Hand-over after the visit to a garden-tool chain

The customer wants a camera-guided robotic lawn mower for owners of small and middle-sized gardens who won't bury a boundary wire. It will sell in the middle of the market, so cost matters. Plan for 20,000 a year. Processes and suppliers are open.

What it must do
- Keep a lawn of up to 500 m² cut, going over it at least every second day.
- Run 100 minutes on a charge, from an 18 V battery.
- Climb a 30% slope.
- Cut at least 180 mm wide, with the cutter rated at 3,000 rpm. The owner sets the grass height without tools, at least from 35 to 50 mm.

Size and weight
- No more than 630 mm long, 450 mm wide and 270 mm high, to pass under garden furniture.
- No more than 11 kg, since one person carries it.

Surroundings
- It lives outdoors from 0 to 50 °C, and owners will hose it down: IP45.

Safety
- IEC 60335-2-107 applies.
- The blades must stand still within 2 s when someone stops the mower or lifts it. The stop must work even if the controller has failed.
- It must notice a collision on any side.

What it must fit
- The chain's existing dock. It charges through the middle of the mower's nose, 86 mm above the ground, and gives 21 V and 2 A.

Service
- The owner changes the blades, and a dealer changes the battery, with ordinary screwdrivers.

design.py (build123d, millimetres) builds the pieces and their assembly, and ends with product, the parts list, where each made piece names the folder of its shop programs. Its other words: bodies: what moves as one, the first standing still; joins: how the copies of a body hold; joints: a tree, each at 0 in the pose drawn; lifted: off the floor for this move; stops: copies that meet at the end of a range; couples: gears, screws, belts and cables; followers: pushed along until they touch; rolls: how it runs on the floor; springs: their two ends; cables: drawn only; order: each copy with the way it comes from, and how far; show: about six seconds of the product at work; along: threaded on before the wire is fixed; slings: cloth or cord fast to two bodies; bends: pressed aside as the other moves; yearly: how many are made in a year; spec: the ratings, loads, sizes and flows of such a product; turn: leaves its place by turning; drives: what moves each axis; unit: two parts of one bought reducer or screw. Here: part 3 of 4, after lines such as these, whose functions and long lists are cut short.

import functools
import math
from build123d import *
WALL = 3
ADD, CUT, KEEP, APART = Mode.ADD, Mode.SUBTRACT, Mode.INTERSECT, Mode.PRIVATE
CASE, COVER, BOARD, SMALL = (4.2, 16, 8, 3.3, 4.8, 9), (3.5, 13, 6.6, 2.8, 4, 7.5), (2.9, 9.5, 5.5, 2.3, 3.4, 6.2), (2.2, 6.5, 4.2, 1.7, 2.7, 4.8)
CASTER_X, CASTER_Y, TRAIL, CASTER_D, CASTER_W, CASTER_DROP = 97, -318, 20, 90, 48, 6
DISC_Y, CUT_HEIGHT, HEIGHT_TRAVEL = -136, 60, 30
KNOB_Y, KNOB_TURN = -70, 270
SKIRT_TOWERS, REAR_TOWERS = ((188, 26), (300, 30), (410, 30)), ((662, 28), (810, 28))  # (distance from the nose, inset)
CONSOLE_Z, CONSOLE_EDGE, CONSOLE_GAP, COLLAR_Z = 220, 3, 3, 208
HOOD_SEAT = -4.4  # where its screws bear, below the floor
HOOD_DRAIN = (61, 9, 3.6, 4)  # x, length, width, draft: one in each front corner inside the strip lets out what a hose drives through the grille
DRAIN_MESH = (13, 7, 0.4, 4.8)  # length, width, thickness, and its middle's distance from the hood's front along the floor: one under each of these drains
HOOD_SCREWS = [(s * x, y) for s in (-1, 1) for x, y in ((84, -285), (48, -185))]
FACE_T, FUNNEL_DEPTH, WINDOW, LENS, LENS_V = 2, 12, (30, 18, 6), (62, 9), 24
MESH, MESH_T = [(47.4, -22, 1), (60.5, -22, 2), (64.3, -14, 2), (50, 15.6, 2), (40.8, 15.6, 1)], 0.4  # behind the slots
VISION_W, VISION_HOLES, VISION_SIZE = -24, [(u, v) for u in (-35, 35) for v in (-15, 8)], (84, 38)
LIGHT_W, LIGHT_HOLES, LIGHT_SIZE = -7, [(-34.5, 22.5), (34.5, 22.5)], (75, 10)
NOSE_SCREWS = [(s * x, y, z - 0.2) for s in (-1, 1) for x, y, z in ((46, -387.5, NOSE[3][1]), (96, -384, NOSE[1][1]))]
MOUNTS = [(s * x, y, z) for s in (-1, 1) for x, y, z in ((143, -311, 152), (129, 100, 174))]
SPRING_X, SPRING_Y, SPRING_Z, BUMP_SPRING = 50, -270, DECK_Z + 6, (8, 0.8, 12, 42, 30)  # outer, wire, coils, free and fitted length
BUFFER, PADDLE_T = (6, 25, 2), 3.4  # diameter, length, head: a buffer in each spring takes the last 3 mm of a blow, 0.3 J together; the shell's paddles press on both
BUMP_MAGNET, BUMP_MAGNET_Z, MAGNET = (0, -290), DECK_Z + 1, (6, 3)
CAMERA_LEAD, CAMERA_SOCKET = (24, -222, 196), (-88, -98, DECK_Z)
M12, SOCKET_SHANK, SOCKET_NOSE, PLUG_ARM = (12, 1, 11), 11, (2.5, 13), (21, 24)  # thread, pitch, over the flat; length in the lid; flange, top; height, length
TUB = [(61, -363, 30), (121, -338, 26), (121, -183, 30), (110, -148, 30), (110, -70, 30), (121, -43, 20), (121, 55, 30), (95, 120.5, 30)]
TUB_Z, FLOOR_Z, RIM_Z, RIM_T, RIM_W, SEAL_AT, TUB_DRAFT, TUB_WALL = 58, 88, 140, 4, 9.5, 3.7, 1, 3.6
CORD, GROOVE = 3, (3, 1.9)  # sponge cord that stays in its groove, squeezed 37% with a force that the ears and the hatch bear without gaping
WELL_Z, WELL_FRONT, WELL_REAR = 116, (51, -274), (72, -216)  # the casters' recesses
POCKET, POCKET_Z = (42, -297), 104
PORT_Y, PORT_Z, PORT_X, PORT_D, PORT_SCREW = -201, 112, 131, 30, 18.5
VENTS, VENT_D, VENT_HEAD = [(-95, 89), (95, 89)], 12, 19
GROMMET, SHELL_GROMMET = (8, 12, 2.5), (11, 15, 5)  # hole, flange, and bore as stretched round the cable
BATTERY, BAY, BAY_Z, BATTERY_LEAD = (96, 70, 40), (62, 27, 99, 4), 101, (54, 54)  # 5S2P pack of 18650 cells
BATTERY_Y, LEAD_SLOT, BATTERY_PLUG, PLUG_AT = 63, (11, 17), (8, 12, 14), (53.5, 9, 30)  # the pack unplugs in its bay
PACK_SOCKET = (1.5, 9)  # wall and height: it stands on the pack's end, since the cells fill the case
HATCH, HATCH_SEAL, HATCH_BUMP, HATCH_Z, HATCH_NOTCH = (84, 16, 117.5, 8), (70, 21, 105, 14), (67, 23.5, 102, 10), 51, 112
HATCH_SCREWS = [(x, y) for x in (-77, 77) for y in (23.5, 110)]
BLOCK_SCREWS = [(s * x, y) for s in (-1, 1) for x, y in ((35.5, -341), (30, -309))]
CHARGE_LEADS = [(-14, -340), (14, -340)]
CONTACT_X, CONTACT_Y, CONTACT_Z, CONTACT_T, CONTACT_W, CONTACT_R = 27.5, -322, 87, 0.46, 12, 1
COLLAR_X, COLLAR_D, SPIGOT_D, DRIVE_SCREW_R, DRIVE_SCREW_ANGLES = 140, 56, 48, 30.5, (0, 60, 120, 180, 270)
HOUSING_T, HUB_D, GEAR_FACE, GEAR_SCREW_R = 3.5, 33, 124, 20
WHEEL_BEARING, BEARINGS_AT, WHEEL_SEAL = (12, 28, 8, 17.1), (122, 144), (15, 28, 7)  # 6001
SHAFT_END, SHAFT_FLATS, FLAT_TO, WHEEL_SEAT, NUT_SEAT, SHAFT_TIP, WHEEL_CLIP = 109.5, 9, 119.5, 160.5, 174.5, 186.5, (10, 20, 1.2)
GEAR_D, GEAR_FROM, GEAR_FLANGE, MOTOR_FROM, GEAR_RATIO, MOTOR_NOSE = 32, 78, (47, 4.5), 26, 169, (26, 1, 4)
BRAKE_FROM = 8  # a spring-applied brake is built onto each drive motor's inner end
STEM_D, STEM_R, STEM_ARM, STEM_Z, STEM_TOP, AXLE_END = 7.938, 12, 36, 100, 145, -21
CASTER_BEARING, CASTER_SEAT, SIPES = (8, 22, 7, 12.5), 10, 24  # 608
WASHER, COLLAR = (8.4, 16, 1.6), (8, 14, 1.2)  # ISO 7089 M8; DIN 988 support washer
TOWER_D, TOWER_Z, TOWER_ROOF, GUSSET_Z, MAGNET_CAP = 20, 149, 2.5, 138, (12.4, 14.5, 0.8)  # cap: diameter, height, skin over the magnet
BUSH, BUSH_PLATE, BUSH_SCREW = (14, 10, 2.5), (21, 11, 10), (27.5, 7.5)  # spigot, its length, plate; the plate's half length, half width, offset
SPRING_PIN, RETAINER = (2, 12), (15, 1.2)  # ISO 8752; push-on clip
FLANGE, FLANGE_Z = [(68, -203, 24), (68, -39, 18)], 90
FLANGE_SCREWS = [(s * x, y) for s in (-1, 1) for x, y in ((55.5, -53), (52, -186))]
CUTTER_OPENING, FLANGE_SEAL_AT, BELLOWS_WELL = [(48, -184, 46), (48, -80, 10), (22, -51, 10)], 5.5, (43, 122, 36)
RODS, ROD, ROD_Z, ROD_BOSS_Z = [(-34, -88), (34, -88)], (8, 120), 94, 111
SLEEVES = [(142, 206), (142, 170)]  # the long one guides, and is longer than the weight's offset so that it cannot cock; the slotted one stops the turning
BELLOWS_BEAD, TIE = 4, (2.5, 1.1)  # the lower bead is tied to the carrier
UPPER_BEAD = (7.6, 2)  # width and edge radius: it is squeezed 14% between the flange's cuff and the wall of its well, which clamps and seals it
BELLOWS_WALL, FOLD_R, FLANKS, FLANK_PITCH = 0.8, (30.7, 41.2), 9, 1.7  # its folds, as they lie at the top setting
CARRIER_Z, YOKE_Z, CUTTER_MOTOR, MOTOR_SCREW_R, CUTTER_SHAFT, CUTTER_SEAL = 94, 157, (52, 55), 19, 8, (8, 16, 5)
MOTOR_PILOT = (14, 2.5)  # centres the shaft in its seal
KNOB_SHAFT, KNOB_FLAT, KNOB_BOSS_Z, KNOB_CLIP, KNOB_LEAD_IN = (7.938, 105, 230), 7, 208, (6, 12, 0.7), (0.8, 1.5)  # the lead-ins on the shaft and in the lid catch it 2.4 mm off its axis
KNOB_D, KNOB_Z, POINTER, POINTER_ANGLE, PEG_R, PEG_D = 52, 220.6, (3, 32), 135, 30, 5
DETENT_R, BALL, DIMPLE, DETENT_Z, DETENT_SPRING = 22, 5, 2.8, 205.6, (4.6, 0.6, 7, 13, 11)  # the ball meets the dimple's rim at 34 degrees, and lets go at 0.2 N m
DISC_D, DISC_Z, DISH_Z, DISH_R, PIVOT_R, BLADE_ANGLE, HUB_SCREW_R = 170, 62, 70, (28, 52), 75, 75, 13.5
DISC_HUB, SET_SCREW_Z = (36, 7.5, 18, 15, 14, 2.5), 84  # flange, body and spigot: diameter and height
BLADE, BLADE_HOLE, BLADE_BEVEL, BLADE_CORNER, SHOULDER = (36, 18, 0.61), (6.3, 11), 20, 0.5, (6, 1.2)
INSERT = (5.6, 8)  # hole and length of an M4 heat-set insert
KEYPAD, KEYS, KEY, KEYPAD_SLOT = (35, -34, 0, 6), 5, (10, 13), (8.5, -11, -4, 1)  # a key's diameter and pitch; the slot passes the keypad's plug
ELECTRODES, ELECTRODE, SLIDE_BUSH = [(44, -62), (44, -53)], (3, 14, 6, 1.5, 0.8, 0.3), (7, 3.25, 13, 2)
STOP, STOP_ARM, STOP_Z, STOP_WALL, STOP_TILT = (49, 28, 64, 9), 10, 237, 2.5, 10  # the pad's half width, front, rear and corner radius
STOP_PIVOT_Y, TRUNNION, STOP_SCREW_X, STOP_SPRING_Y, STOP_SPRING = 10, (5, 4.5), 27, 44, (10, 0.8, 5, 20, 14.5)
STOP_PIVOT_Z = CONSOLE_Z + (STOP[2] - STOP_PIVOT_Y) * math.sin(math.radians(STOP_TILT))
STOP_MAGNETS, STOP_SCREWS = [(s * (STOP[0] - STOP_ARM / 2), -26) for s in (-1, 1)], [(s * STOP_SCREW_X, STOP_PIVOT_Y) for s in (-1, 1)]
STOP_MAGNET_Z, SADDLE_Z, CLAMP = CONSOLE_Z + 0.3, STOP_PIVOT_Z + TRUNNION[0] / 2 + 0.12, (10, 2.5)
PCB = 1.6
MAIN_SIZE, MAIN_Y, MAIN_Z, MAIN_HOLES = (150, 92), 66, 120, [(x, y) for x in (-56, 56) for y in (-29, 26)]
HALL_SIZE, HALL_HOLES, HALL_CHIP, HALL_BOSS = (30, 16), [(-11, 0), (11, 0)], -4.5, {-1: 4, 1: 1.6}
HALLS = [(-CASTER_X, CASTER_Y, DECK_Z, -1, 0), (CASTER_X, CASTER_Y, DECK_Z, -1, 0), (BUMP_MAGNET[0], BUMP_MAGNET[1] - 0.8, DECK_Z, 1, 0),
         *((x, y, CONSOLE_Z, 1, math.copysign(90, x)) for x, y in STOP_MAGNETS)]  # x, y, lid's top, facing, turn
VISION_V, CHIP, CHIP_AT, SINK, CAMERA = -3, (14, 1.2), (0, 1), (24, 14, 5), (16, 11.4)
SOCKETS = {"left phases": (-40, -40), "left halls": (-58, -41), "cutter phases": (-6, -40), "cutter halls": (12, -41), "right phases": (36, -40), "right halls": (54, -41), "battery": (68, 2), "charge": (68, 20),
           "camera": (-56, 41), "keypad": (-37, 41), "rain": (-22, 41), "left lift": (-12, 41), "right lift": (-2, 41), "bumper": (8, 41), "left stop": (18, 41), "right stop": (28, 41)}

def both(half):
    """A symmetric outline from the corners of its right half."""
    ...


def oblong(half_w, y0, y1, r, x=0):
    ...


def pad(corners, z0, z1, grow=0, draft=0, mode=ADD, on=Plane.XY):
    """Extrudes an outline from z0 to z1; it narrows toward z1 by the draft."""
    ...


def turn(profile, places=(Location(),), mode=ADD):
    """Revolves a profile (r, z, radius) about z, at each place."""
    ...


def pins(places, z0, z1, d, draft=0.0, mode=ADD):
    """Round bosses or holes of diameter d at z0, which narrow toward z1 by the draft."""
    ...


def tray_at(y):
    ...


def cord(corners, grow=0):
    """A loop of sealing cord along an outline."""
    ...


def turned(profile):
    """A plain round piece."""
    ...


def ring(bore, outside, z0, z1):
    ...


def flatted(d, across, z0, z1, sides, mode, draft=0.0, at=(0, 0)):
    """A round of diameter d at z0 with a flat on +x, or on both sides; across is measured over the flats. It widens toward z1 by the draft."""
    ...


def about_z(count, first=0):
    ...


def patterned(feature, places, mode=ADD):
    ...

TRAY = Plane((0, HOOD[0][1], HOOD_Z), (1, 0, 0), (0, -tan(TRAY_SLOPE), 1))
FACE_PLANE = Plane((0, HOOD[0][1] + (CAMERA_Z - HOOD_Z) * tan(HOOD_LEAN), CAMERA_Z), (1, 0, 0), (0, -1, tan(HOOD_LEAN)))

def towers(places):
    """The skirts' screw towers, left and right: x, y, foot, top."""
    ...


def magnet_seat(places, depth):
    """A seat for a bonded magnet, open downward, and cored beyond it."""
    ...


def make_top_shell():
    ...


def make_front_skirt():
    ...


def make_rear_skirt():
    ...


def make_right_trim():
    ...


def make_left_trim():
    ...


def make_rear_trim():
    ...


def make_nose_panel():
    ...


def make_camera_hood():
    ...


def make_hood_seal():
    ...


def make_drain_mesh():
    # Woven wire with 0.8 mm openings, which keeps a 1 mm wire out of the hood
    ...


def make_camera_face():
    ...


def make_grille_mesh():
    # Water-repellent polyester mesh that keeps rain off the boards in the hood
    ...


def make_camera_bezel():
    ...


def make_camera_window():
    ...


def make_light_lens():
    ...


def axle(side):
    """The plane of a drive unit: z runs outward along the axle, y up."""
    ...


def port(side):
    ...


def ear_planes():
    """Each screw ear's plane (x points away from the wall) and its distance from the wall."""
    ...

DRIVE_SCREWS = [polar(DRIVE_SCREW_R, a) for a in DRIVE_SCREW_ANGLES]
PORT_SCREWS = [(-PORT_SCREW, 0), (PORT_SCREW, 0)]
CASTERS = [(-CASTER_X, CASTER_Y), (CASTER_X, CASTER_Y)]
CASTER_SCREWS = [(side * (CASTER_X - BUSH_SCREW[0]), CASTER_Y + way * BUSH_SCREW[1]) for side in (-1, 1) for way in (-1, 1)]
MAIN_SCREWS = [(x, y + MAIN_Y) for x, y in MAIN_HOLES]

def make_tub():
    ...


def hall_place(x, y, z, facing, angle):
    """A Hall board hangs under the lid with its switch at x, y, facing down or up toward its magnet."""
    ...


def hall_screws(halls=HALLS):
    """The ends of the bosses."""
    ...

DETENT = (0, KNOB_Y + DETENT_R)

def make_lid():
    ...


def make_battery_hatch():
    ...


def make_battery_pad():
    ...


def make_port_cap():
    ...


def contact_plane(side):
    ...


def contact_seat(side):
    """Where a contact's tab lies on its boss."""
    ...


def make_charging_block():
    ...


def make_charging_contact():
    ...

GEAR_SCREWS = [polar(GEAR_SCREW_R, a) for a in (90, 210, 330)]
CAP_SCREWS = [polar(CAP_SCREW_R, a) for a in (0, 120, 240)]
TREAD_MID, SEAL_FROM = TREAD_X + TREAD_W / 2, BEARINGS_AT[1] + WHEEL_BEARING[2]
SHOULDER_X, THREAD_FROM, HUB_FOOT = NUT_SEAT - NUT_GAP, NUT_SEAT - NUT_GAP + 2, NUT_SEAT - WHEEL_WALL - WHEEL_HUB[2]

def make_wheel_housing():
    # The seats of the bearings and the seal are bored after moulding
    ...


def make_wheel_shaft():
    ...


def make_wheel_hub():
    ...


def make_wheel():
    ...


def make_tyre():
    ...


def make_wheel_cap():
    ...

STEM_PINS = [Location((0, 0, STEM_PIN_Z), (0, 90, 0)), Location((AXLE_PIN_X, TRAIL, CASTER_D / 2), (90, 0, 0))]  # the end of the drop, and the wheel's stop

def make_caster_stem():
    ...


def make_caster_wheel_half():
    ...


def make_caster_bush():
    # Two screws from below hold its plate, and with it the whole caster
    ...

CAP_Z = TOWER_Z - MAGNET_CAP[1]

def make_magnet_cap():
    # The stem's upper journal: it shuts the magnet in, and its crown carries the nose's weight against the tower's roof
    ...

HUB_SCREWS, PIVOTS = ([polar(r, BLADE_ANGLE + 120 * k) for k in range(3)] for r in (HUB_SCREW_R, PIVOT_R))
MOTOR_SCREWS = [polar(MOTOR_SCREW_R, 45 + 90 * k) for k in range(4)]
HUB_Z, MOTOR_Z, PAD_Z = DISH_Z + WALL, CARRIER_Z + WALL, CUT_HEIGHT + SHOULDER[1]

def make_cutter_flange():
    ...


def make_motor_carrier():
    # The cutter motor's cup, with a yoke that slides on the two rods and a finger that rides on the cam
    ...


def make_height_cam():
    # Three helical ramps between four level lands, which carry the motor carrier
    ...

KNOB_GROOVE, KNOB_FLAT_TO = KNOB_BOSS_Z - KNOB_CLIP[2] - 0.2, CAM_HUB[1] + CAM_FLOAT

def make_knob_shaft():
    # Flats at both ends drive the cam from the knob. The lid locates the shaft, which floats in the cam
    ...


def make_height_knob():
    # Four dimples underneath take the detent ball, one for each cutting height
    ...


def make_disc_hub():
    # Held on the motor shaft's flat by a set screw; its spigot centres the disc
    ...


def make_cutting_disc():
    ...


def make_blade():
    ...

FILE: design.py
# ---- Console and shell mounts ----

def make_stop_button():
    # At rest the magnets' bosses stand on the lid; pressed, the pad's rear rim does
    (half, front, rear, r), inner, under = STOP, STOP[0] - STOP_ARM, STOP_Z - STOP_WALL
    tail, tip = STOP_MAGNETS[0][1] - STOP_ARM / 2, STOP_ARM / 2 - 0.2
    outline = both([(inner, front, 3), (inner, tail, tip), (half, tail, tip), (half, rear, r)])
    with BuildPart() as button:
        pad(outline, STOP_PIVOT_Z, STOP_Z, 0, 2)
        fillet(button.edges().group_by(Axis.Z)[-1], 1.5)
        pad(outline, STOP_PIVOT_Z, under, -2.3, 2, CUT)
        pins(STOP_MAGNETS, CONSOLE_Z, under + 0.5, MAGNET[0] + 2.6, -0.7)
        pins([Plane((0, STOP_PIVOT_Y, STOP_PIVOT_Z), z_dir=(side, 0, 0)).location for side in (-1, 1)], inner - TRUNNION[1], inner + 2, TRUNNION[0])
        turn([(STOP_SPRING[0] / 2 - r, under + z) for r, z in ((2.5, 1), (2.4, -2), (1.2, -2), (1.1, 1))], [(0, STOP_SPRING_Y)])
        magnet_seat([(*p, STOP_MAGNET_Z) for p in STOP_MAGNETS], under - STOP_MAGNET_Z)
    return button.part


def make_button_clamp():
    # Closes both saddles over the stop button's trunnions
    width, t = CLAMP
    with BuildPart() as clamp:
        pad(oblong(STOP[0] - STOP_ARM - 0.5, -width / 2, width / 2, 2), 0, t, 0, 3)
        pins([(x, 0) for x, _ in STOP_SCREWS], 0, t, BOARD[4], mode=CUT)
    return clamp.part


def make_slide_bush():
    d, length, flange, t = SLIDE_BUSH
    return turned([(2.25, -t), (flange / 2, -t), (flange / 2, 0), (d / 2, 0), (d / 2, length - 0.4), (d / 2 - 0.4, length), (2.25, length)])


def make_rain_electrode():
    d, length, head, height, edge, point = ELECTRODE
    return turned([(0, -length), (d / 2 - point, -length), (d / 2, 2 * point - length), (d / 2, 0), (head / 2, 0), (head / 2, height, edge), (0, height)])


def coil(spring):
    return turned(ring(spring[0] - 2 * spring[1], spring[0], 0, spring[4]))


def make_bumper_spring():
    return coil(BUMP_SPRING)


def make_bumper_buffer():
    # Polyurethane of 90 Shore A; the spring seats on its head
    (d, length, head), r = BUFFER, BUMP_SPRING[0] / 2
    return turned([(0, -head), (r, -head), (r, 0), (d / 2 + 0.1, 0), (d / 2 - 0.2, length, 0.8), (0, length)])


def make_stop_spring():
    return coil(STOP_SPRING)


def make_detent_spring():
    return coil(DETENT_SPRING)


# ---- Boards ----

VISION_BOARD_HOLES, LIGHT_V = [(u, v - VISION_V) for u, v in VISION_HOLES], LIGHT_HOLES[0][1]


def bare_board(size, holes, d):
    with BuildPart() as board:
        with BuildSketch():
            Rectangle(*size)
            with Locations(*holes):
                Circle(d / 2, mode=CUT)
        extrude(amount=PCB)
    return board.part


def make_main_board():
    return bare_board(MAIN_SIZE, MAIN_HOLES, 3.2)


def make_vision_board():
    return bare_board(VISION_SIZE, VISION_BOARD_HOLES, 3.2)


def make_light_board():
    return bare_board(LIGHT_SIZE, [(u, 0) for u, _ in LIGHT_HOLES], 2.7)


def make_hall_board():
    return bare_board(HALL_SIZE, HALL_HOLES, 2.7)


def sink_section():
    width, height, fins = SINK
    pitch, corners = (width - 1.4) / (fins - 1), [(-width / 2, 0), (width / 2, 0)]
    for k in range(fins):
        x = width / 2 - k * pitch
        corners += [*([(x, 2.5)] if k else []), (x, height), (x - 1.4, height), *([(x - 1.4, 2.5)] if k < fins - 1 else [])]
    return corners


def make_heat_sink():
    with BuildPart() as sink:
        pad(sink_section(), -SINK[0] / 2, SINK[0] / 2, on=Plane.YZ)
    return sink.part


# ---- Bought parts ----

def pan_head(d, height):
    return [(d / 2, 0), (d / 2, 0.55 * height), (0.33 * d, height), (0, height)]


def recessed(profile, head, height):
    with BuildPart() as screw:
        turn(profile)
        patterned(pad(oblong(0.26 * head, -0.06 * head, 0.06 * head, 0), height / 2, height, mode=APART), about_z(4)[:2], CUT)
    return screw.part


def make_tapping_screw(screw):
    d, length, head = screw[:3]
    return recessed([(0, -length), (0.1 * d, -length), (d / 2, 0.8 * d - length), (d / 2, 0), *pan_head(head, 0.83 * d)], head, 0.83 * d)


def make_machine_screw():
    """ISO 7045 M4 x 10."""
    return recessed([(0, -10), (1.55, -10), (2, -9.5), (2, 0), *pan_head(8, 3.1)], 8, 3.1)


def make_blade_screw():
    return recessed([(0, -5 - SHOULDER[1]), (2, -5 - SHOULDER[1]), (2, -SHOULDER[1]), (SHOULDER[0] / 2, -SHOULDER[1]), (SHOULDER[0] / 2, 0), *pan_head(9, 2.4)], 9, 2.4)


def make_set_screw():
    """ISO 4026 M4 x 5."""
    return turned([(0, -5), (1.5, -5), (2, -4.5), (2, 0), (1, 0), (1, -2), (0, -2)])


def make_lock_nut():
    """ISO 7040 M8."""
    with BuildPart() as nut:
        with BuildSketch():
            RegularPolygon(6.5, 6, major_radius=False)
        extrude(amount=6.8)
        pins([(0, 0)], 6.8, 9.2, 12.2, 20)
        pins([(0, 0)], 0, 9.2, 8, mode=CUT)
    return nut.part


def make_bearing_rings(bearing):
    bore, outside, width, inner = bearing
    return turned(ring(bore, inner, 0, width)), turned([(inner / 2 + 0.05, 0.3), (outside / 2 - 2, 0.3), (outside / 2 - 2, 0), (outside / 2, 0, 0.3), (outside / 2, width, 0.3), (outside / 2 - 2, width), (outside / 2 - 2, width - 0.3), (inner / 2 + 0.05, width - 0.3)])


def make_lip_seal(seal):
    bore, outside, width = seal
    return turned([(bore / 2 - 0.15, 0.6), (bore / 2 + 1, 0.6), (bore / 2 + 1.5, width - 1.2), (outside / 2 - 1.2, width - 1.2), (outside / 2 - 1.2, 0), (outside / 2 + 0.1, 0), (outside / 2 + 0.1, width), (bore / 2 + 0.5, width), (bore / 2 - 0.15, 1.6)])


def make_e_clip(clip):
    groove_d, outside, t = clip
    with BuildPart() as e_clip:
        turn(ring(groove_d, outside, 0, t))
        pad([(0, -0.42 * groove_d), (outside, -0.42 * groove_d), (outside, 0.42 * groove_d), (0, 0.42 * groove_d)], 0, t, mode=CUT)
    return e_clip.part


def make_retainer():
    d, t = RETAINER
    return turned([(STEM_D / 2 - 0.01, 0), (6, 0), (6.2, 0.4), (d / 2, 0.4), (d / 2, 0.8), (5.5, 0.8), (STEM_D / 2 - 0.01, t)])


def make_o_ring(bore, thick):
    with BuildPart() as o_ring:
        Torus((bore + thick) / 2, thick / 2)
    return o_ring.part


def make_ball():
    with BuildPart() as ball:
        Sphere(BALL / 2)
    return ball.part


def make_grommet(grommet):
    hole, flange, bore = (d / 2 for d in grommet)
    return turned([(bore, -1.5), (flange, -1.5), (flange, 0), (hole + 0.2, 0), (hole + 0.2, WALL), (hole + 0.7, WALL), (hole - 0.5, WALL + 2), (bore, WALL + 2)])


def make_vent_plug():
    r = VENT_D / 2
    return turned([(0, -1.5), (VENT_HEAD / 2, -1.5, 0.8), (VENT_HEAD / 2, 0), (r + 0.2, 0), (r + 0.2, TUB_WALL), (r + 0.7, TUB_WALL), (r - 0.6, 6), (r - 2, 6), (r - 2, 0), (0, 0)])


def make_spring_pin():
    d, length = SPRING_PIN
    return turned([(0.3 * d, -length / 2), (0.4 * d, -length / 2), (d / 2, 0.5 - length / 2), (d / 2, length / 2 - 0.5), (0.4 * d, length / 2), (0.3 * d, length / 2)])


def make_blade_insert():
    return turned(ring(4, INSERT[0] + 0.08, 0, INSERT[1]))


def make_camera_socket():
    (d, _, flat), (flange, top) = M12, SOCKET_NOSE
    with BuildPart() as body:
        turn([(0, 0), (9, 0), (9, flange), (d / 2, flange), (d / 2, top), (4.2, top), (4.2, flange + 1), (0, flange + 1)])
        flatted(d, flat, 0, -SOCKET_SHANK, 1, ADD)
    return body.part


def make_socket_nut():
    """ISO 4035 M12 x 1."""
    with BuildPart() as nut:
        with BuildSketch():
            RegularPolygon(9, 6, major_radius=False)
            Circle(M12[0] / 2, mode=CUT)
        extrude(amount=6)
    return nut.part


def make_camera_plug():
    r, (flange, top), (height, arm) = M12[0] / 2, SOCKET_NOSE, PLUG_ARM
    with BuildPart() as plug:
        turn([(0, flange + 1.5), (4.1, flange + 1.5), (4.1, top), (r, top), (r, flange + 2), (7.5, flange + 2), (7.5, top + 2), (6.5, top + 2), (6.5, height + 6, 3), (0, height + 6)])
        pins([Plane((0, 0, height), z_dir=(0, -1, 0)).location], 0, arm, 10.5, 3)
    return plug.part


BELLOWS_NECK = CUTTER_MOTOR[0] / 2 + 2.4

def make_bellows():
    # Moulded at its full length, with thin, deep folds, so that it never holds the carrier up
    (_, roof, cuff), neck, foot, (width, edge) = BELLOWS_WELL, BELLOWS_NECK, CARRIER_Z + 5.3, UPPER_BEAD
    mouth = cuff - 0.3  # as stretched over the cuff, from a bore of 70.5
    radii = [*(FOLD_R[k % 2] for k in range(FLANKS)), mouth + BELLOWS_BEAD / 2]
    with BuildPart() as bellows:
        with BuildSketch(Plane.XZ):
            with BuildLine():
                FilletPolyline([(r, foot + (k + step) * FLANK_PITCH) for k, r in enumerate(radii) for step in (-1, 0)], radius=FLANK_PITCH / 2 - 0.05)
                offset(amount=BELLOWS_WALL / 2)
            make_face()
        revolve(axis=Axis.Z)
        turn(ring(2 * neck, 2 * (neck + BELLOWS_BEAD), CARRIER_Z + 0.5, CARRIER_Z + 4.2))
        turn([(r, z, edge) for r, z in ring(2 * mouth, 2 * (mouth + width), roof - 8, roof - WALL - 0.2)])
    return bellows.part


def make_bellows_tie():
    r, (width, t) = BELLOWS_NECK + BELLOWS_BEAD - 0.2, TIE
    with BuildPart() as tie:
        turn(ring(2 * r, 2 * (r + t), 0, width))
        pad(oblong(2.3, -r - 4, -r - t / 2, 0.5), -0.7, width + 0.7)
    return tie.part


def make_drive_stator():
    r, nose, front = GEAR_D / 2, MOTOR_NOSE[0] / 2, GEAR_FROM + MOTOR_NOSE[2]
    return turned([(0, BRAKE_FROM), (r, BRAKE_FROM, 1), (r, GEAR_FROM), (nose, GEAR_FROM), (nose, front), (2.05, front), (2.05, GEAR_FROM - 3), (8.4, GEAR_FROM - 3), (8.4, MOTOR_FROM + 9), (2.05, MOTOR_FROM + 9), (2.05, MOTOR_FROM + 3), (0, MOTOR_FROM + 3)])


def make_drive_rotor():
    z0, z1 = MOTOR_FROM, GEAR_FROM
    return turned([(0, z0 + 3.2), (2, z0 + 3.2), (2, z0 + 9.2), (8, z0 + 9.2), (8, z1 - 3.2), (2, z1 - 3.2), (2, z1 + 12), (0, z1 + 12)])


def make_gearbox_sun():
    return turned(ring(4, 8, GEAR_FROM + 5, GEAR_FROM + 12))


def make_gearbox_ring():
    r, (flange, t), nose = GEAR_D / 2, GEAR_FLANGE, MOTOR_NOSE[0] / 2
    with BuildPart() as gearbox:
        turn([(nose, GEAR_FROM), (r, GEAR_FROM), (r, GEAR_FACE - t), (flange / 2, GEAR_FACE - t), (flange / 2, GEAR_FACE), (HUB_D / 2 + 0.1, GEAR_FACE), (HUB_D / 2 + 0.1, BEARINGS_AT[0] - 0.2), (10.8, BEARINGS_AT[0] - 0.2), (10.8, FLAT_TO), (9.05, FLAT_TO),
              (9.05, SHAFT_END - 2), (nose, SHAFT_END - 2)])
        pins(GEAR_SCREWS, GEAR_FACE - t, GEAR_FACE, COVER[4], mode=CUT)
    return gearbox.part


def make_gearbox_output():
    with BuildPart() as output:
        turn([(0, GEAR_FROM + 12.5), (4.3, GEAR_FROM + 12.5), (4.3, GEAR_FROM + 4.5), (12.8, GEAR_FROM + 4.5), (12.8, SHAFT_END - 2.2), (9, SHAFT_END - 2.2), (9, FLAT_TO - 0.3), (0, FLAT_TO - 0.3)])
        flatted(WHEEL_BEARING[0] + 0.1, SHAFT_FLATS + 0.1, SHAFT_END - 0.7, FLAT_TO, 2, CUT)
    return output.part


def make_cutter_stator():
    (d, length), r, (pilot, height) = CUTTER_MOTOR, CUTTER_SHAFT / 2 + 0.05, MOTOR_PILOT
    with BuildPart() as stator:
        turn([(r, -height), (pilot / 2 - 0.5, -height), (pilot / 2, 0.5 - height), (pilot / 2, 0), (d / 2, 0, 2), (d / 2, length, 2), (0, length), (0, length - 3), (r, length - 3), (r, length - 12), (14.4, length - 12), (14.4, 11), (r, 11)])
        pins(MOTOR_SCREWS, 0, 9, 4, mode=CUT)
    return stator.part


def make_cutter_rotor():
    length, r, tip = CUTTER_MOTOR[1], CUTTER_SHAFT / 2, HUB_Z - MOTOR_Z - 1
    with BuildPart() as rotor:
        turn([(0, tip), (r - 0.5, tip), (r, tip + 0.5), (r, 11.2), (14, 11.2), (14, length - 12.2), (r, length - 12.2), (r, length - 3.3), (0, length - 3.3)])
        pad(oblong(1, -4, 4, 0, r + 0.5), SET_SCREW_Z - MOTOR_Z - 3, SET_SCREW_Z - MOTOR_Z + 3, mode=CUT)
    return rotor.part


def make_battery():
    with BuildPart() as pack:
        Box(*BATTERY, align=(Align.CENTER, Align.CENTER, Align.MIN))
        fillet(pack.edges().filter_by(Axis.Y), 8)
        fillet(pack.faces().filter_by(Plane.XZ).edges(), 2)
        (x, y, z), (wall, height), (thick, wide, _) = PLUG_AT, PACK_SOCKET, BATTERY_PLUG
        pad(oblong(thick / 2 + 2 * wall, y - wide / 2 - wall, y + wide / 2 + wall, 1, x - wall), z, z + height)
        with Locations(PLUG_AT):
            Box(*BATTERY_PLUG, mode=CUT)
    return pack.part


def make_battery_plug():
    with BuildPart() as plug:
        Box(BATTERY_PLUG[0], BATTERY_PLUG[1] + 0.04, BATTERY_PLUG[2])
    return plug.part


def make_keypad():
    with BuildPart() as keypad:
        pad(oblong(*KEYPAD), 0, 0.8)
        pins([((k - KEYS // 2) * KEY[1], KEYPAD[1] + KEY[1]) for k in range(KEYS)], 0.8, 1.4, KEY[0], 45)
    return keypad.part


def make_camera_module():
    with BuildPart() as camera:
        pad(oblong(CAMERA[0] / 2, -CAMERA[0] / 2, CAMERA[0] / 2, 1), 0, 4)
        turn([(0, 4), (6, 4), (6, CAMERA[1] - 3), (7, CAMERA[1] - 3), (7, CAMERA[1]), (4.5, CAMERA[1]), (4, CAMERA[1] - 0.8), (0, CAMERA[1] - 0.3)])
    return camera.part


def make_processor():
    with BuildPart() as chip:
        Box(CHIP[0], CHIP[0], CHIP[1], align=(Align.CENTER, Align.CENTER, Align.MIN))
    return chip.part


# ---- Places ----

SIDES, FLIP = (-1, 1), Rot(180, 0, 0)
AXLES, PORTS = [axle(side).location for side in SIDES], [port(side).location for side in SIDES]
HEAD, SPINDLE, KNOB = FACE_PLANE.location, Pos(0, DISC_Y), Pos(0, KNOB_Y)
VISION, LIGHT = HEAD * Location((0, VISION_V, VISION_W), (0, 180, 0)), HEAD * Pos(0, LIGHT_V, LIGHT_W - PCB)
CASTER_HALVES = [Plane((x, y + TRAIL, CASTER_D / 2), (0, 1, 0), (side, 0, 0)).location for x, y in CASTERS for side in SIDES]
BLADES = [SPINDLE * r * Pos(PIVOT_R, 0, CUT_HEIGHT) for r in about_z(3, BLADE_ANGLE)]
TROUGHS = [Location((side * SPRING_X, SPRING_Y, SPRING_Z), (-90, 0, 0)) for side in SIDES]
PACK = Pos(0, BATTERY_Y, BAY_Z - BATTERY[2])
PACK_PLUG = PACK * Pos(*PLUG_AT)
BALL_Z = KNOB_Z - math.sqrt(BALL ** 2 - DIMPLE ** 2) / 2
CORD_SUNK = GROOVE[1] / 2


def from_below(points, z=0):
    return [Pos(0, 0, z) * Pos(*p) * FLIP for p in points]


def up(z):
    return Pos(0, 0, z)


if __name__ == "__main__":
    case_screw, cover_screw, board_screw, small_screw = map(make_tapping_screw, (CASE, COVER, BOARD, SMALL))
    machine_screw, blade_screw, retainer, magnet = make_machine_screw(), make_blade_screw(), make_retainer(), turned([(0, 0), (MAGNET[0] / 2, 0), (MAGNET[0] / 2, MAGNET[1]), (0, MAGNET[1])])
    washer, collar = (turned(ring(bore, outside, 0, t)) for bore, outside, t in (WASHER, COLLAR))
    wheel_inner, wheel_outer = make_bearing_rings(WHEEL_BEARING)
    caster_inner, caster_outer = make_bearing_rings(CASTER_BEARING)

    def copies(piece, places, shift=Location()):
        return [place * shift * piece for place in places]

    assembly = Compound(children=[
        Location() * make_tub(),  # Tub-1
        Location() * make_lid(),  # Lid-1
        up(RIM_Z - CORD_SUNK) * cord(both(TUB), SEAL_AT),  # Rim seal-1
        *copies(case_screw, from_below([plane.origin for plane, _ in ear_planes()], RIM_Z - RIM_T)),  # Lid screw
        Location() * make_battery_hatch(),  # Battery hatch-1
        up(TUB_Z + WALL + CORD_SUNK) * cord(oblong(*HATCH_SEAL)),  # Hatch seal-1
        *copies(cover_screw, from_below(HATCH_SCREWS, TUB_Z)),  # Hatch screw
        PACK * make_battery(),  # Battery-1
        PACK_PLUG * make_battery_plug(),  # Battery plug-1
        Pos(0, BATTERY_Y, HATCH_Z + WALL) * make_battery_pad(),  # Battery pad-1
        *copies(make_vent_plug(), [Pos(*p, TUB_Z) for p in VENTS]),  # Vent plug
        *copies(make_port_cap(), PORTS, up(PORT_X)),  # Port cap
        *copies(board_screw, [p * Pos(*hole, PORT_X + 2.5) for p in PORTS for hole in PORT_SCREWS]),  # Port screw
        Location() * make_charging_block(),  # Charging block-1
        *copies(make_charging_contact(), [contact_plane(side).location for side in SIDES]),  # Charging contact
        *copies(small_screw, [Pos(contact_seat(side)) for side in SIDES], up(CONTACT_T)),  # Contact screw
        *copies(cover_screw, from_below(BLOCK_SCREWS, POCKET_Z - WALL)),  # Block screw
        *copies(make_grommet(GROMMET), [Pos(*p, POCKET_Z) for p in CHARGE_LEADS]),  # Grommet
        Pos(*CAMERA_SOCKET) * make_camera_socket(),  # Camera socket-1
        Pos(*CAMERA_SOCKET) * up(-WALL) * FLIP * make_socket_nut(),  # Socket nut-1
        Pos(*CAMERA_SOCKET) * make_camera_plug(),  # Camera plug-1
        Pos(0, MAIN_Y, MAIN_Z) * make_main_board(),  # Main board-1
        *copies(board_screw, [Pos(*p, MAIN_Z + PCB) for p in MAIN_SCREWS]),  # Board screw
        *copies(make_hall_board(), [hall_place(*hall) for hall in HALLS]),  # Hall board
        *copies(small_screw, from_below(hall_screws(), -PCB)),  # Sensor screw

        *copies(make_wheel_housing(), AXLES),  # Wheel housing
        *copies(make_o_ring(SPIGOT_D, 2), AXLES, up(COLLAR_X - 1.4)),  # Housing O-ring
        *copies(cover_screw, [a * Pos(*p, COLLAR_X + HOUSING_T) for a in AXLES for p in DRIVE_SCREWS]),  # Housing screw
        *copies(wheel_outer, [a * up(z) for a in AXLES for z in BEARINGS_AT]),  # Wheel bearing outer ring
        *copies(wheel_inner, [a * up(z) for a in AXLES for z in BEARINGS_AT]),  # Wheel bearing inner ring
        *copies(make_lip_seal(WHEEL_SEAL), AXLES, up(SEAL_FROM)),  # Wheel shaft seal
        *copies(make_wheel_shaft(), AXLES),  # Wheel shaft
        *copies(make_e_clip(WHEEL_CLIP), AXLES, up(BEARINGS_AT[0] - WHEEL_CLIP[2] - 0.1)),  # Wheel shaft clip
        *copies(make_gearbox_ring(), AXLES),  # Gearbox ring
        *copies(make_gearbox_output(), AXLES),  # Gearbox output
        *copies(make_gearbox_sun(), AXLES),  # Gearbox sun
        *copies(make_drive_stator(), AXLES),  # Drive motor stator
        *copies(make_drive_rotor(), AXLES),  # Drive motor rotor
        *copies(cover_screw, [a * p for a in AXLES for p in from_below(GEAR_SCREWS, GEAR_FACE - GEAR_FLANGE[1])]),  # Gearbox screw
        *copies(make_wheel_hub(), AXLES),  # Wheel hub
        *copies(make_wheel(), AXLES),  # Wheel
        *copies(make_tyre(), AXLES),  # Tyre
        *copies(washer, AXLES, up(NUT_SEAT)),  # Wheel washer
        *copies(make_lock_nut(), AXLES, up(NUT_SEAT + WASHER[2])),  # Wheel nut
        *copies(make_wheel_cap(), AXLES),  # Wheel cap
        *copies(cover_screw, [a * Pos(*p, NUT_SEAT + 2.5) for a in AXLES for p in CAP_SCREWS]),  # Cap screw

        *copies(make_caster_bush(), [Location((x, y, WELL_Z), (0, 0, 180 * (x < 0))) for x, y in CASTERS]),  # Caster bush
        *copies(board_screw, from_below(CASTER_SCREWS, WELL_Z - BUSH[2])),  # Caster screw
        *copies(make_caster_stem(), [Pos(*p) for p in CASTERS]),  # Caster stem
        *copies(make_spring_pin(), [Pos(*p) * place for p in CASTERS for place in STEM_PINS]),  # Stem pin
        *copies(make_magnet_cap(), [Pos(*p, CAP_Z) for p in CASTERS]),  # Magnet cap
        *copies(magnet, [Pos(*p, TOWER_Z - MAGNET_CAP[2] - MAGNET[1]) for p in CASTERS]),  # Lift magnet
        *copies(make_caster_wheel_half(), CASTER_HALVES),  # Caster wheel half
        *copies(caster_outer, CASTER_HALVES, up(CASTER_SEAT)),  # Caster bearing outer ring
        *copies(caster_inner, CASTER_HALVES, up(CASTER_SEAT)),  # Caster bearing inner ring
        *copies(collar, CASTER_HALVES[1::2], up(CASTER_SEAT + CASTER_BEARING[2])),  # Axle collar
        *copies(retainer, CASTER_HALVES[::2], up(CASTER_SEAT + CASTER_BEARING[2])),  # Axle retainer

        Location() * make_cutter_flange(),  # Cutter flange-1
        up(FLANGE_Z + WALL + CORD_SUNK) * cord(both(CUTTER_OPENING), FLANGE_SEAL_AT),  # Flange seal-1
        *copies(case_screw, from_below(FLANGE_SCREWS, FLANGE_Z)),  # Flange screw
        *copies(turned([(0, 0), (3.2, 0), (ROD[0] / 2, 0.8), (ROD[0] / 2, ROD[1] - 0.8), (3.2, ROD[1]), (0, ROD[1])]), [Pos(*p, ROD_Z) for p in RODS]),  # Guide rod
        *copies(retainer, [Pos(*p, head + 0.5) for p, (_, head) in zip(RODS, SLEEVES)]),  # Rod retainer
        Location() * make_motor_carrier(),  # Motor carrier-1
        SPINDLE * make_bellows(),  # Bellows-1
        SPINDLE * up(CARRIER_Z + 1.3) * make_bellows_tie(),  # Bellows tie-1
        SPINDLE * up(CARRIER_Z) * FLIP * make_lip_seal(CUTTER_SEAL),  # Cutter shaft seal-1
        SPINDLE * up(MOTOR_Z) * make_cutter_stator(),  # Cutter motor stator-1
        SPINDLE * up(MOTOR_Z) * make_cutter_rotor(),  # Cutter motor rotor-1
        *copies(turned(ring(4.1, 9, 0, 1)), [SPINDLE * p for p in from_below(MOTOR_SCREWS, CARRIER_Z)]),  # Sealing washer
        *copies(machine_screw, [SPINDLE * p for p in from_below(MOTOR_SCREWS, CARRIER_Z - 1)]),  # Motor screw
        SPINDLE * make_disc_hub(),  # Disc hub-1
        SPINDLE * Location((CUTTER_SHAFT / 2 + 4.5, 0, SET_SCREW_Z), (0, 90, 0)) * make_set_screw(),  # Hub set screw-1
        SPINDLE * make_cutting_disc(),  # Cutting disc-1
        *copies(machine_screw, [SPINDLE * p for p in from_below(HUB_SCREWS, DISH_Z)]),  # Disc screw
        *copies(make_blade_insert(), BLADES, up(SHOULDER[1])),  # Blade insert
        *copies(make_blade(), BLADES),  # Blade
        *copies(blade_screw, BLADES, FLIP),  # Blade screw
        KNOB * make_height_cam(),  # Height cam-1
        KNOB * make_knob_shaft(),  # Knob shaft-1
        KNOB * up(KNOB_GROOVE) * make_e_clip(KNOB_CLIP),  # Knob shaft clip-1
        KNOB * up(CONSOLE_Z - 1.4) * make_o_ring(8, 2),  # Knob O-ring-1
        KNOB * make_height_knob(),  # Height knob-1
        KNOB * up(KNOB_SHAFT[2] + WALL) * machine_screw,  # Knob screw-1
        Pos(*DETENT, DETENT_Z) * make_detent_spring(),  # Detent spring-1
        Pos(*DETENT, BALL_Z) * make_ball(),  # Detent ball-1

        up(CONSOLE_Z) * make_keypad(),  # Keypad-1
        *copies(make_rain_electrode(), [Pos(*p, CONSOLE_Z) for p in ELECTRODES]),  # Rain electrode
        Location() * make_stop_button(),  # Stop button-1
        Pos(0, STOP_SPRING_Y, CONSOLE_Z) * make_stop_spring(),  # Stop spring-1
        *copies(magnet, [Pos(*p, STOP_MAGNET_Z) for p in STOP_MAGNETS]),  # Stop magnet
        Pos(0, STOP_PIVOT_Y, SADDLE_Z) * make_button_clamp(),  # Button clamp-1
        *copies(board_screw, [Pos(*p, SADDLE_Z + CLAMP[1]) for p in STOP_SCREWS]),  # Button screw

        Location() * make_top_shell(),  # Top shell-1
        Location() * make_front_skirt(),  # Front skirt-1
        Location() * make_rear_skirt(),  # Rear skirt-1
        Location() * make_nose_panel(),  # Nose panel-1
        Location() * make_left_trim(),  # Left trim-1
        Location() * make_right_trim(),  # Right trim-1
        Location() * make_rear_trim(),  # Rear trim-1
        *copies(cover_screw, from_below([(x, y, top) for x, y, _, top in towers(SKIRT_TOWERS + REAR_TOWERS)], -2.5)),  # Skirt screw
        *copies(cover_screw, from_below(NOSE_SCREWS, -WALL)),  # Nose screw
        *copies(make_slide_bush(), [Pos(*p) for p in MOUNTS], up(-SLIDE_BUSH[1])),  # Slide bush
        *copies(case_screw, from_below(MOUNTS, -SLIDE_BUSH[1] - SLIDE_BUSH[3])),  # Mount screw
        *copies(make_bumper_spring(), TROUGHS),  # Bumper spring
        *copies(make_bumper_buffer(), TROUGHS, up(BUMP_SPRING[4]) * FLIP),  # Bumper buffer
        Pos(*BUMP_MAGNET, BUMP_MAGNET_Z) * magnet,  # Bumper magnet-1
        Pos(*CAMERA_LEAD) * FLIP * make_grommet(SHELL_GROMMET),  # Shell grommet-1
        Location() * make_hood_seal(),  # Hood seal-1
        *copies(make_drain_mesh(), [TRAY.location * Pos(side * HOOD_DRAIN[0], DRAIN_MESH[3], -WALL - DRAIN_MESH[2]) for side in SIDES]),  # Drain mesh
        Location() * make_camera_hood(),  # Camera hood-1
        *copies(cover_screw, from_below([(x, y, tray_at(y)) for x, y in HOOD_SCREWS], HOOD_SEAT)),  # Hood screw
        HEAD * make_camera_face(),  # Camera face-1
        *copies(make_grille_mesh(), [HEAD * Location((0, 0, -FACE_T), (0, 180, 0)), HEAD * up(-FACE_T - MESH_T)]),  # Grille mesh
        HEAD * make_camera_bezel(),  # Camera bezel-1
        HEAD * up(FACE_T - FUNNEL_DEPTH - 1) * make_camera_window(),  # Camera window-1
        HEAD * Pos(0, LENS_V) * make_light_lens(),  # Light lens-1
        LIGHT * make_light_board(),  # Light board-1
        *copies(small_screw, [HEAD * p for p in from_below(LIGHT_HOLES, LIGHT_W - PCB)]),  # Light screw
        VISION * make_vision_board(),  # Vision board-1
        *copies(board_screw, [VISION * Pos(*p, PCB) for p in VISION_BOARD_HOLES]),  # Vision screw
        HEAD * up(VISION_W) * make_camera_module(),  # Camera module-1
        VISION * Pos(*CHIP_AT, PCB) * make_processor(),  # Vision processor-1
        VISION * Pos(*CHIP_AT, PCB + CHIP[1]) * Rot(0, 0, 90) * make_heat_sink(),  # Heat sink-1
    ])


# ---- The product ----

def named(piece, *numbers):
    return [f"{piece}-{n}" for n in numbers or (1,)]


def each(piece, count, first=1):
    return named(piece, *range(first, first + count))


def put(copies, way=None, travel=40, **more):
    return {"put": named(copies) if isinstance(copies, str) and copies[0] != "@" else [copies] if isinstance(copies, str) else copies, **({"from": list(way), "travel": travel} if way else {}), **more}


def made(name, material, finish, **more):
    return {name: {"folder": name.lower().replace(" ", "_"), "material": material, "finish": finish, **more}}


def bought(what, *names, **more):
    return {name: {"bought": what, **more} for name in names}


def tapping(screw, *names):
    return bought(f"TAPPING {screw[0]}x{screw[1]}", *names, finish="stainless steel")


def thread(male, d, pitch, start, end):
    return {"male": male, "d": d, "pitch": pitch, "from": list(start), "to": list(end)}


def lead(d, colour, *points):
    """A cable through points on the chassis, or (body, point); it runs from each point toward the next."""
    stops = [p if isinstance(tuple(p)[0], str) else ("chassis", p) for p in points]
    at = [Vector(p) for _, p in stops]
    ways = [sum(((b - a).normalized() for a, b in zip(at[max(k - 1, 0):k + 1], at[max(k - 1, 0) + 1:k + 2])), Vector()).normalized() for k in range(len(at))]
    return {"d": d, "finish": f"{colour} plastic", "through": [[body, [round(v, 1) for v in p], [round(v, 2) for v in way]] for (body, _), p, way in zip(stops, at, ways)]}


def sensor_wires(*points):
    """The three cores of a Hall board's lead, side by side: 5 V, signal and ground."""
    return [lead(1, colour, *(Vector(p) + Vector(1, 0.7, 0.7) * k for p in points)) for k, colour in ((-1, "red"), (0, "white"), (1, "black"))]


def socket(name):
    """The last two points of a lead that is plugged into the main board."""
    x, y = SOCKETS[name]
    return (x, y + MAIN_Y, MAIN_Z + 17), (x, y + MAIN_Y, MAIN_Z + 7)


def hall_lead(k):
    return [(hall_place(*HALLS[k]) * Pos(0, y, -1.5)).position for y in (HALL_SIZE[1] / 2 - 1, HALL_SIZE[1] / 2 + 6)]


def folded(x):
    """A service loop: the lead lies in an S under the console, and pays out when the lid is lifted."""
    return [(x, y, z) for y, z in ((8, 203), (48, 203), (58, 193), (48, 183), (-15, 183), (-25, 173), (-15, 163), (50, 161), (85, 156))]


def on_shell(place, *points):
    return [("shell", (place * Pos(*p)).position) for p in points]


UP, DOWN, FRONT, RIGHT = (0, 0, 1), (0, 0, -1), (0, -1, 0), (1, 0, 0)
OUT, IN = tuple(FACE_PLANE.z_dir), tuple(-FACE_PLANE.z_dir)
GREY, BLACK, CHASSIS, GREEN = "#57575c plastic", "#29292b plastic", "#37373a plastic", "#7fa32e plastic"
GEARBOX, MOTOR = f"planetary gearbox 32 mm, three stages, {GEAR_RATIO}:1, 4.5 N m", "brushless motor 32 mm, 18 V 14 W 5400 rpm, with Hall encoder and spring-applied brake 0.02 N m, held open with 1.5 W"
CUTTER = "brushless motor 18 V 50 W 3000 rpm 0.16 N m with Hall encoder, winding thermistor and two sealed 608 bearings, low-loss grade, at most 4.3 W lost in mowing"
HANDS = [(1, "left", -1), (2, "right", 1)]


def bearing(kind, n):
    return [f"{kind} bearing {part} ring-{n}" for part in ("outer", "inner")]


def drive_steps(n, hand, side):
    out, inward = (side, 0, 0), (-side, 0, 0)
    # The outer bearing is pressed onto the bare shaft by its inner ring, and then into the housing by its outer ring.
    # The inner bearing follows under a punch that bears on both its rings, while a stepped anvil backs the housing's hub and the shaft's shoulder.
    return [{"group": f"{hand} shaft", "steps": [put(named("Wheel shaft", n)), put(bearing("Wheel", 2 * n), inward, 50)]}, {"group": f"{hand} drive", "steps": [
        put(named("Wheel housing", n)), put(f"@{hand} shaft", out, 70), put(bearing("Wheel", 2 * n - 1), inward), put(named("Wheel shaft clip", n), (0, -side, 0), 30), put(named("Wheel shaft seal", n), out),
        put([f"Gearbox {part}-{n}" for part in ("ring", "output", "sun")], inward), put(each("Gearbox screw", 3, 3 * n - 2), inward, 60), put([f"Drive motor {part}-{n}" for part in ("stator", "rotor")], inward), put(named("Housing O-ring", n), inward, 150)]},
        put(f"@{hand} drive", out, 160), put(each("Housing screw", 5, 5 * n - 4), out), put(named("Port cap", n), out), put(each("Port screw", 2, 2 * n - 1), out)]


def caster_steps(n, hand, side):
    left = (-1, 0, 0)
    return [{"group": f"{hand} caster wheel", "steps": [put(named("Caster wheel half", 2 * n)), put(named("Caster wheel half", 2 * n - 1), left), put(bearing("Caster", 2 * n - 1), left), put(bearing("Caster", 2 * n), RIGHT)]},
            {"group": f"{hand} cap", "steps": [put(named("Magnet cap", n)), put(named("Lift magnet", n), DOWN)]},
            {"group": f"{hand} caster", "steps": [put(named("Caster stem", n)), put(named("Caster bush", n), UP), put(named("Stem pin", 2 * n - 1), left, 20), put(f"@{hand} cap", UP), put(named("Stem pin", 2 * n), (0, 1, 0), 20),
                                                  put(named("Axle collar", n), left, 50), put(f"@{hand} caster wheel", left, 70), put(named("Axle retainer", n), left)]},
            put(f"@{hand} caster", DOWN, 70), put(each("Caster screw", 2, 2 * n - 1), DOWN)]


def wheel_steps(n, hand, side):
    out = (side, 0, 0)
    return [{"group": f"{hand} wheel", "steps": [put(named("Wheel hub", n)), put(named("Wheel", n), out, 50), put(named("Tyre", n), out, 50)]},
            put(f"@{hand} wheel", out, 70), put(named("Wheel washer", n), out), put(named("Wheel nut", n), out), put(named("Wheel cap", n), out), put(each("Cap screw", 3, 3 * n - 2), out)]


def hinge(name, on, at, axis, **more):
    return {"name": name, "type": "hinge", "on": on, "moves": name, "at": list(at), "axis": list(axis), **more}


def slide(name, on, at, axis, travel, **more):
    return {**hinge(name, on, at, axis, range=travel, **more), "type": "slide"}


def spring(copy, body, start, end):
    return {"copy": copy, "from": ["chassis", list(start)], "to": [body, list(end)]}


product = {
    "name": "Robotic lawn mower",
    "yearly": 20000,
    "pieces": {
        **made("Tub", "PP-GF30", CHASSIS), **made("Lid", "ASA", BLACK), **made("Battery hatch", "PA6-GF30 V0", CHASSIS), **made("Battery pad", "foam", "black foam"), **made("Port cap", "ASA", CHASSIS),
        **made("Charging block", "PC-ABS V0", BLACK), **made("Charging contact", "phosphor bronze", "nickel", flexible=True),
        **made("Main board", "FR4", "green plastic"), **made("Hall board", "FR4", "green plastic"), **made("Vision board", "FR4", "black plastic"), **made("Light board", "FR4", "white plastic"),
        **made("Wheel housing", "PA6-GF30", BLACK), **made("Wheel shaft", "stainless steel 303", "stainless steel", threads=[thread(True, 8, 1.25, (0, 0, THREAD_FROM), (0, 0, SHAFT_TIP))]),
        **made("Wheel hub", "aluminium A380", "aluminium"), **made("Wheel", "PP-GF30", BLACK), **made("Tyre", "TPE", "black rubber"), **made("Wheel cap", "ASA", CHASSIS),
        **made("Caster bush", "acetal (POM)", "black plastic"), **made("Caster stem", "stainless steel 304", "stainless steel"), **made("Magnet cap", "acetal (POM)", "white plastic"), **made("Caster wheel half", "PP-GF30", "#1c1c1d plastic"),
        **made("Cutter flange", "PA6-GF30", CHASSIS), **made("Motor carrier", "PA6-GF30", BLACK), **made("Cutting disc", "PA6-GF30", "#47474b plastic"), **made("Blade", "stainless steel 420", "stainless steel"),
        **made("Disc hub", "aluminium 6061-T6", "aluminium", threads=[*(thread(False, 4, 0.7, (*p, HUB_Z), (*p, HUB_Z + DISC_HUB[1])) for p in HUB_SCREWS), thread(False, 4, 0.7, (CUTTER_SHAFT / 2, 0, SET_SCREW_Z), (DISC_HUB[2] / 2, 0, SET_SCREW_Z))]),
        **made("Height cam", "acetal (POM)", "white plastic"), **made("Knob shaft", "stainless steel 303", "stainless steel"), **made("Height knob", "ASA", GREEN),
        **made("Detent spring", "stainless steel 304", "stainless steel"), **made("Stop spring", "stainless steel 304", "stainless steel"), **made("Bumper spring", "stainless steel 304", "stainless steel"),
        **made("Rain electrode", "stainless steel 304", "stainless steel"), **made("Stop button", "ASA", "#c0281e plastic"), **made("Button clamp", "ASA", BLACK), **made("Slide bush", "acetal (POM)", "black plastic"),
        **made("Bumper buffer", "TPU", "black rubber"),
        **made("Top shell", "ASA", GREY), **made("Front skirt", "ASA", BLACK), **made("Rear skirt", "ASA", BLACK), **made("Nose panel", "ASA", "#303032 plastic"),
        **made("Left trim", "ASA", GREEN), **made("Right trim", "ASA", GREEN), **made("Rear trim", "ASA", GREEN),
        **made("Camera hood", "ASA", "#66666a plastic"), **made("Camera face", "ASA", "#303032 plastic"), **made("Camera bezel", "PC-ABS", "silver paint"), **made("Camera window", "PC", "clear"), **made("Light lens", "PC", "#e4e4e4 plastic"),
        **made("Heat sink", "aluminium 6063-T6", "black anodised aluminium"), **made("Grille mesh", "fabric", "black fabric"),
        **tapping(CASE, "Lid screw", "Flange screw", "Mount screw"), **tapping(BOARD, "Port screw", "Board screw", "Button screw", "Caster screw", "Vision screw"), **tapping(SMALL, "Contact screw", "Sensor screw", "Light screw"),
        **tapping(COVER, "Hatch screw", "Block screw", "Housing screw", "Gearbox screw", "Cap screw", "Skirt screw", "Nose screw", "Hood screw"),
        # The metric screws and the set screw carry a nylon locking patch, which their names don't tell
        **bought("ISO7045 M4x10", "Motor screw", "Disc screw", "Knob screw", finish="stainless steel"), **bought("ISO4026 M4x5", "Hub set screw", finish="stainless steel"),

        **bought("spring pin ISO 8752, 2 x 12", "Stem pin", material="stainless spring steel 301", finish="stainless steel", grams=0.2),
        **bought("heat-set insert M4 x 8, 6.3 over the knurl, for a 5.6 hole", "Blade insert", material="brass C360", finish="brass", grams=1, threads=[thread(False, 4, 0.7, (0, 0, 0), (0, 0, INSERT[1]))]),
        **bought("shoulder screw M4 x 5, shoulder 6 x 1.2, with thread lock patch", "Blade screw", material="stainless steel 304", finish="stainless steel", grams=1.8, threads=[thread(True, 4, 0.7, (0, 0, -SHOULDER[1]), (0, 0, -5 - SHOULDER[1]))]),
        **bought("ISO7040 M8", "Wheel nut", finish="stainless steel"), **bought("ISO7089 M8", "Wheel washer", finish="stainless steel"), **bought("ISO4035 M12x1", "Socket nut"),
        **bought("support washer DIN 988, 8 x 14 x 1.2", "Axle collar", material="stainless steel 304", finish="stainless steel", grams=1),
        **bought("DIN6799 10", "Wheel shaft clip"), **bought("DIN6799 6", "Knob shaft clip"), **bought("ISO2338 8x120", "Guide rod"), **bought("BALL 5", "Detent ball", finish="stainless steel"),
        **bought("push-on retaining clip for 8 mm rod", "Axle retainer", "Rod retainer", material="stainless spring steel 301", finish="stainless steel", grams=0.6),
        **bought("sealed ball bearing 6001-2RS", "Wheel bearing outer ring", "Wheel bearing inner ring", material="bearing steel 100Cr6", finish="steel"),
        **bought("sealed ball bearing 608-2RS", "Caster bearing outer ring", "Caster bearing inner ring", material="bearing steel 100Cr6", finish="steel"),
        **bought("MAGNET 6x3", "Lift magnet", "Stop magnet", "Bumper magnet"), **bought("ORING 48x2", "Housing O-ring"), **bought("ORING 8x2", "Knob O-ring"),
        **bought("lip seal 15 x 28 x 7", "Wheel shaft seal", material="rubber NBR", finish="black rubber", grams=5), **bought("lip seal 8 x 16 x 5", "Cutter shaft seal", material="rubber NBR", finish="black rubber", grams=1.5),
        **bought("closed-cell silicone sponge cord 3 mm, cut to length and butt-bonded", "Rim seal", "Hatch seal", "Flange seal", material="foam", finish="grey rubber"),
        **bought("bonded sealing washer M4, stainless with EPDM face", "Sealing washer", material="stainless steel 304", finish="stainless steel", grams=0.3),
        **bought("cable tie 2.5 x 250, weatherproof", "Bellows tie", material="PA6", finish="black plastic", grams=0.7),
        **bought("keyed battery plug, three poles, 15 A, on the battery lead", "Battery plug", material="PA6", finish="yellow plastic", grams=3),
        **bought("grommet for an 8 mm hole and a 2.5 mm cable", "Grommet", material="rubber EPDM", finish="black rubber", grams=0.5), **bought("grommet for an 11 mm hole and a 5 mm cable", "Shell grommet", material="rubber EPDM", finish="black rubber", grams=0.8),
        **bought("press-in membrane vent, 12 mm", "Vent plug", material="TPE", finish="black rubber", grams=1),
        **bought("self-adhesive closed-cell EPDM foam strip 3 x 2, cut to length and butt-bonded", "Hood seal", material="foam", finish="black foam"),
        **bought("stainless woven wire mesh, 0.8 mm openings, 0.2 mm wire, cut to 13 x 7", "Drain mesh", material="stainless steel 304", finish="stainless steel", grams=0.05),
        **bought("panel socket M12, four poles, keyed, IP67, with O-ring and 400 mm lead", "Camera socket", material="brass C360", finish="nickel", grams=14,
                 threads=[thread(True, *M12[:2], (0, 0, z0), (0, 0, z1)) for z0, z1 in ((0, -SOCKET_SHANK), SOCKET_NOSE)]),
        **bought("angled plug M12, four poles, keyed, IP67, moulded on the camera lead", "Camera plug", material="PA6", finish="black plastic", grams=12, threads=[thread(False, *M12[:2], (0, 0, SOCKET_NOSE[0] + 2), (0, 0, SOCKET_NOSE[1]))]),
        **bought("rubber bellows 57 / 70.5 mm, 30 mm stroke", "Bellows", material="rubber EPDM", finish="black rubber", grams=25),
        **bought(GEARBOX, "Gearbox ring", material="steel C45", finish="zinc steel", grams=125, threads=[thread(False, *MOTOR_NOSE[:2], (0, 0, GEAR_FROM), (0, 0, GEAR_FROM + MOTOR_NOSE[2] + 1.5))]),
        **bought(GEARBOX, "Gearbox output", material="steel C45", finish="steel", grams=115), **bought(GEARBOX, "Gearbox sun", material="steel C45", finish="steel", grams=2),
        **bought(MOTOR, "Drive motor stator", material="steel DC01", finish="zinc steel", grams=235, threads=[thread(True, *MOTOR_NOSE[:2], (0, 0, GEAR_FROM), (0, 0, GEAR_FROM + MOTOR_NOSE[2]))]),
        **bought(MOTOR, "Drive motor rotor", material="steel C45", finish="steel", grams=60),
        **bought(CUTTER, "Cutter motor stator", material="aluminium A380", finish="aluminium", grams=440, threads=[thread(False, 4, 0.7, (*p, 0), (*p, 9)) for p in MOTOR_SCREWS]),
        **bought(CUTTER, "Cutter motor rotor", material="stainless steel 420", finish="steel", grams=160),
        **bought("lithium-ion battery pack 18 V 5 Ah 90 Wh, 5S2P, with protection board and thermistor", "Battery", finish="#27508f plastic", grams=640),
        **bought("self-adhesive membrane keypad, 5 keys, with a 350 mm ribbon lead and JST PH plug", "Keypad", material="PET", finish="#202022 plastic", grams=6),
        **bought("camera module 2 MP, wide angle, 3.3 V 0.3 W", "Camera module", finish="black plastic", grams=4), **bought("vision processor with memory, BGA 14 x 14, 3.3 V 2 W", "Vision processor", finish="black plastic", grams=0.6),
    },
    "bodies": {
        "chassis": named("Tub"),
        "shell": [*(f"{piece}-1" for piece in ("Top shell", "Front skirt", "Rear skirt", "Nose panel", "Left trim", "Right trim", "Rear trim", "Bumper magnet", "Shell grommet", "Hood seal", "Camera hood", "Camera face", "Camera bezel", "Camera window", "Light lens", "Light board",
                                               "Vision board", "Camera module", "Vision processor", "Heat sink")),
                  *each("Skirt screw", 10), *each("Light screw", 2), *each("Grille mesh", 2), *each("Drain mesh", 2), *(copy for piece in ("Nose screw", "Slide bush", "Mount screw", "Hood screw", "Vision screw") for copy in each(piece, 4))],
        **{f"{hand} wheel": [*(f"{piece}-{n}" for piece in ("Wheel", "Wheel hub", "Tyre", "Wheel shaft", "Wheel shaft clip", "Gearbox output", "Wheel washer", "Wheel nut", "Wheel cap")), *each("Wheel bearing inner ring", 2, 2 * n - 1), *each("Cap screw", 3, 3 * n - 2)] for n, hand, _ in HANDS},
        **{f"{hand} rotor": [f"Drive motor rotor-{n}", f"Gearbox sun-{n}"] for n, hand, _ in HANDS},
        **{f"{hand} caster": [*(f"{piece}-{n}" for piece in ("Caster stem", "Axle collar", "Axle retainer", "Magnet cap", "Lift magnet")), *each("Stem pin", 2, 2 * n - 1), *each("Caster bearing inner ring", 2, 2 * n - 1)] for n, hand, _ in HANDS},
        **{f"{hand} caster wheel": [*each("Caster wheel half", 2, 2 * n - 1), *each("Caster bearing outer ring", 2, 2 * n - 1)] for n, hand, _ in HANDS},
        "cutting height": ["Motor carrier-1", "Cutter shaft seal-1", "Cutter motor stator-1", "Bellows-1", "Bellows tie-1", *each("Sealing washer", 4), *each("Motor screw", 4)],
        "disc": ["Cutting disc-1", "Cutter motor rotor-1", "Disc hub-1", "Hub set screw-1", *each("Disc screw", 3), *each("Blade insert", 3), *each("Blade screw", 3)],
        **{f"blade {n}": named("Blade", n) for n in (1, 2, 3)},
        "knob": ["Height knob-1", "Knob shaft-1", "Knob shaft clip-1", "Knob screw-1", "Height cam-1"],
        "detent": named("Detent ball"),
        "stop button": ["Stop button-1", *each("Stop magnet", 2)],
    },
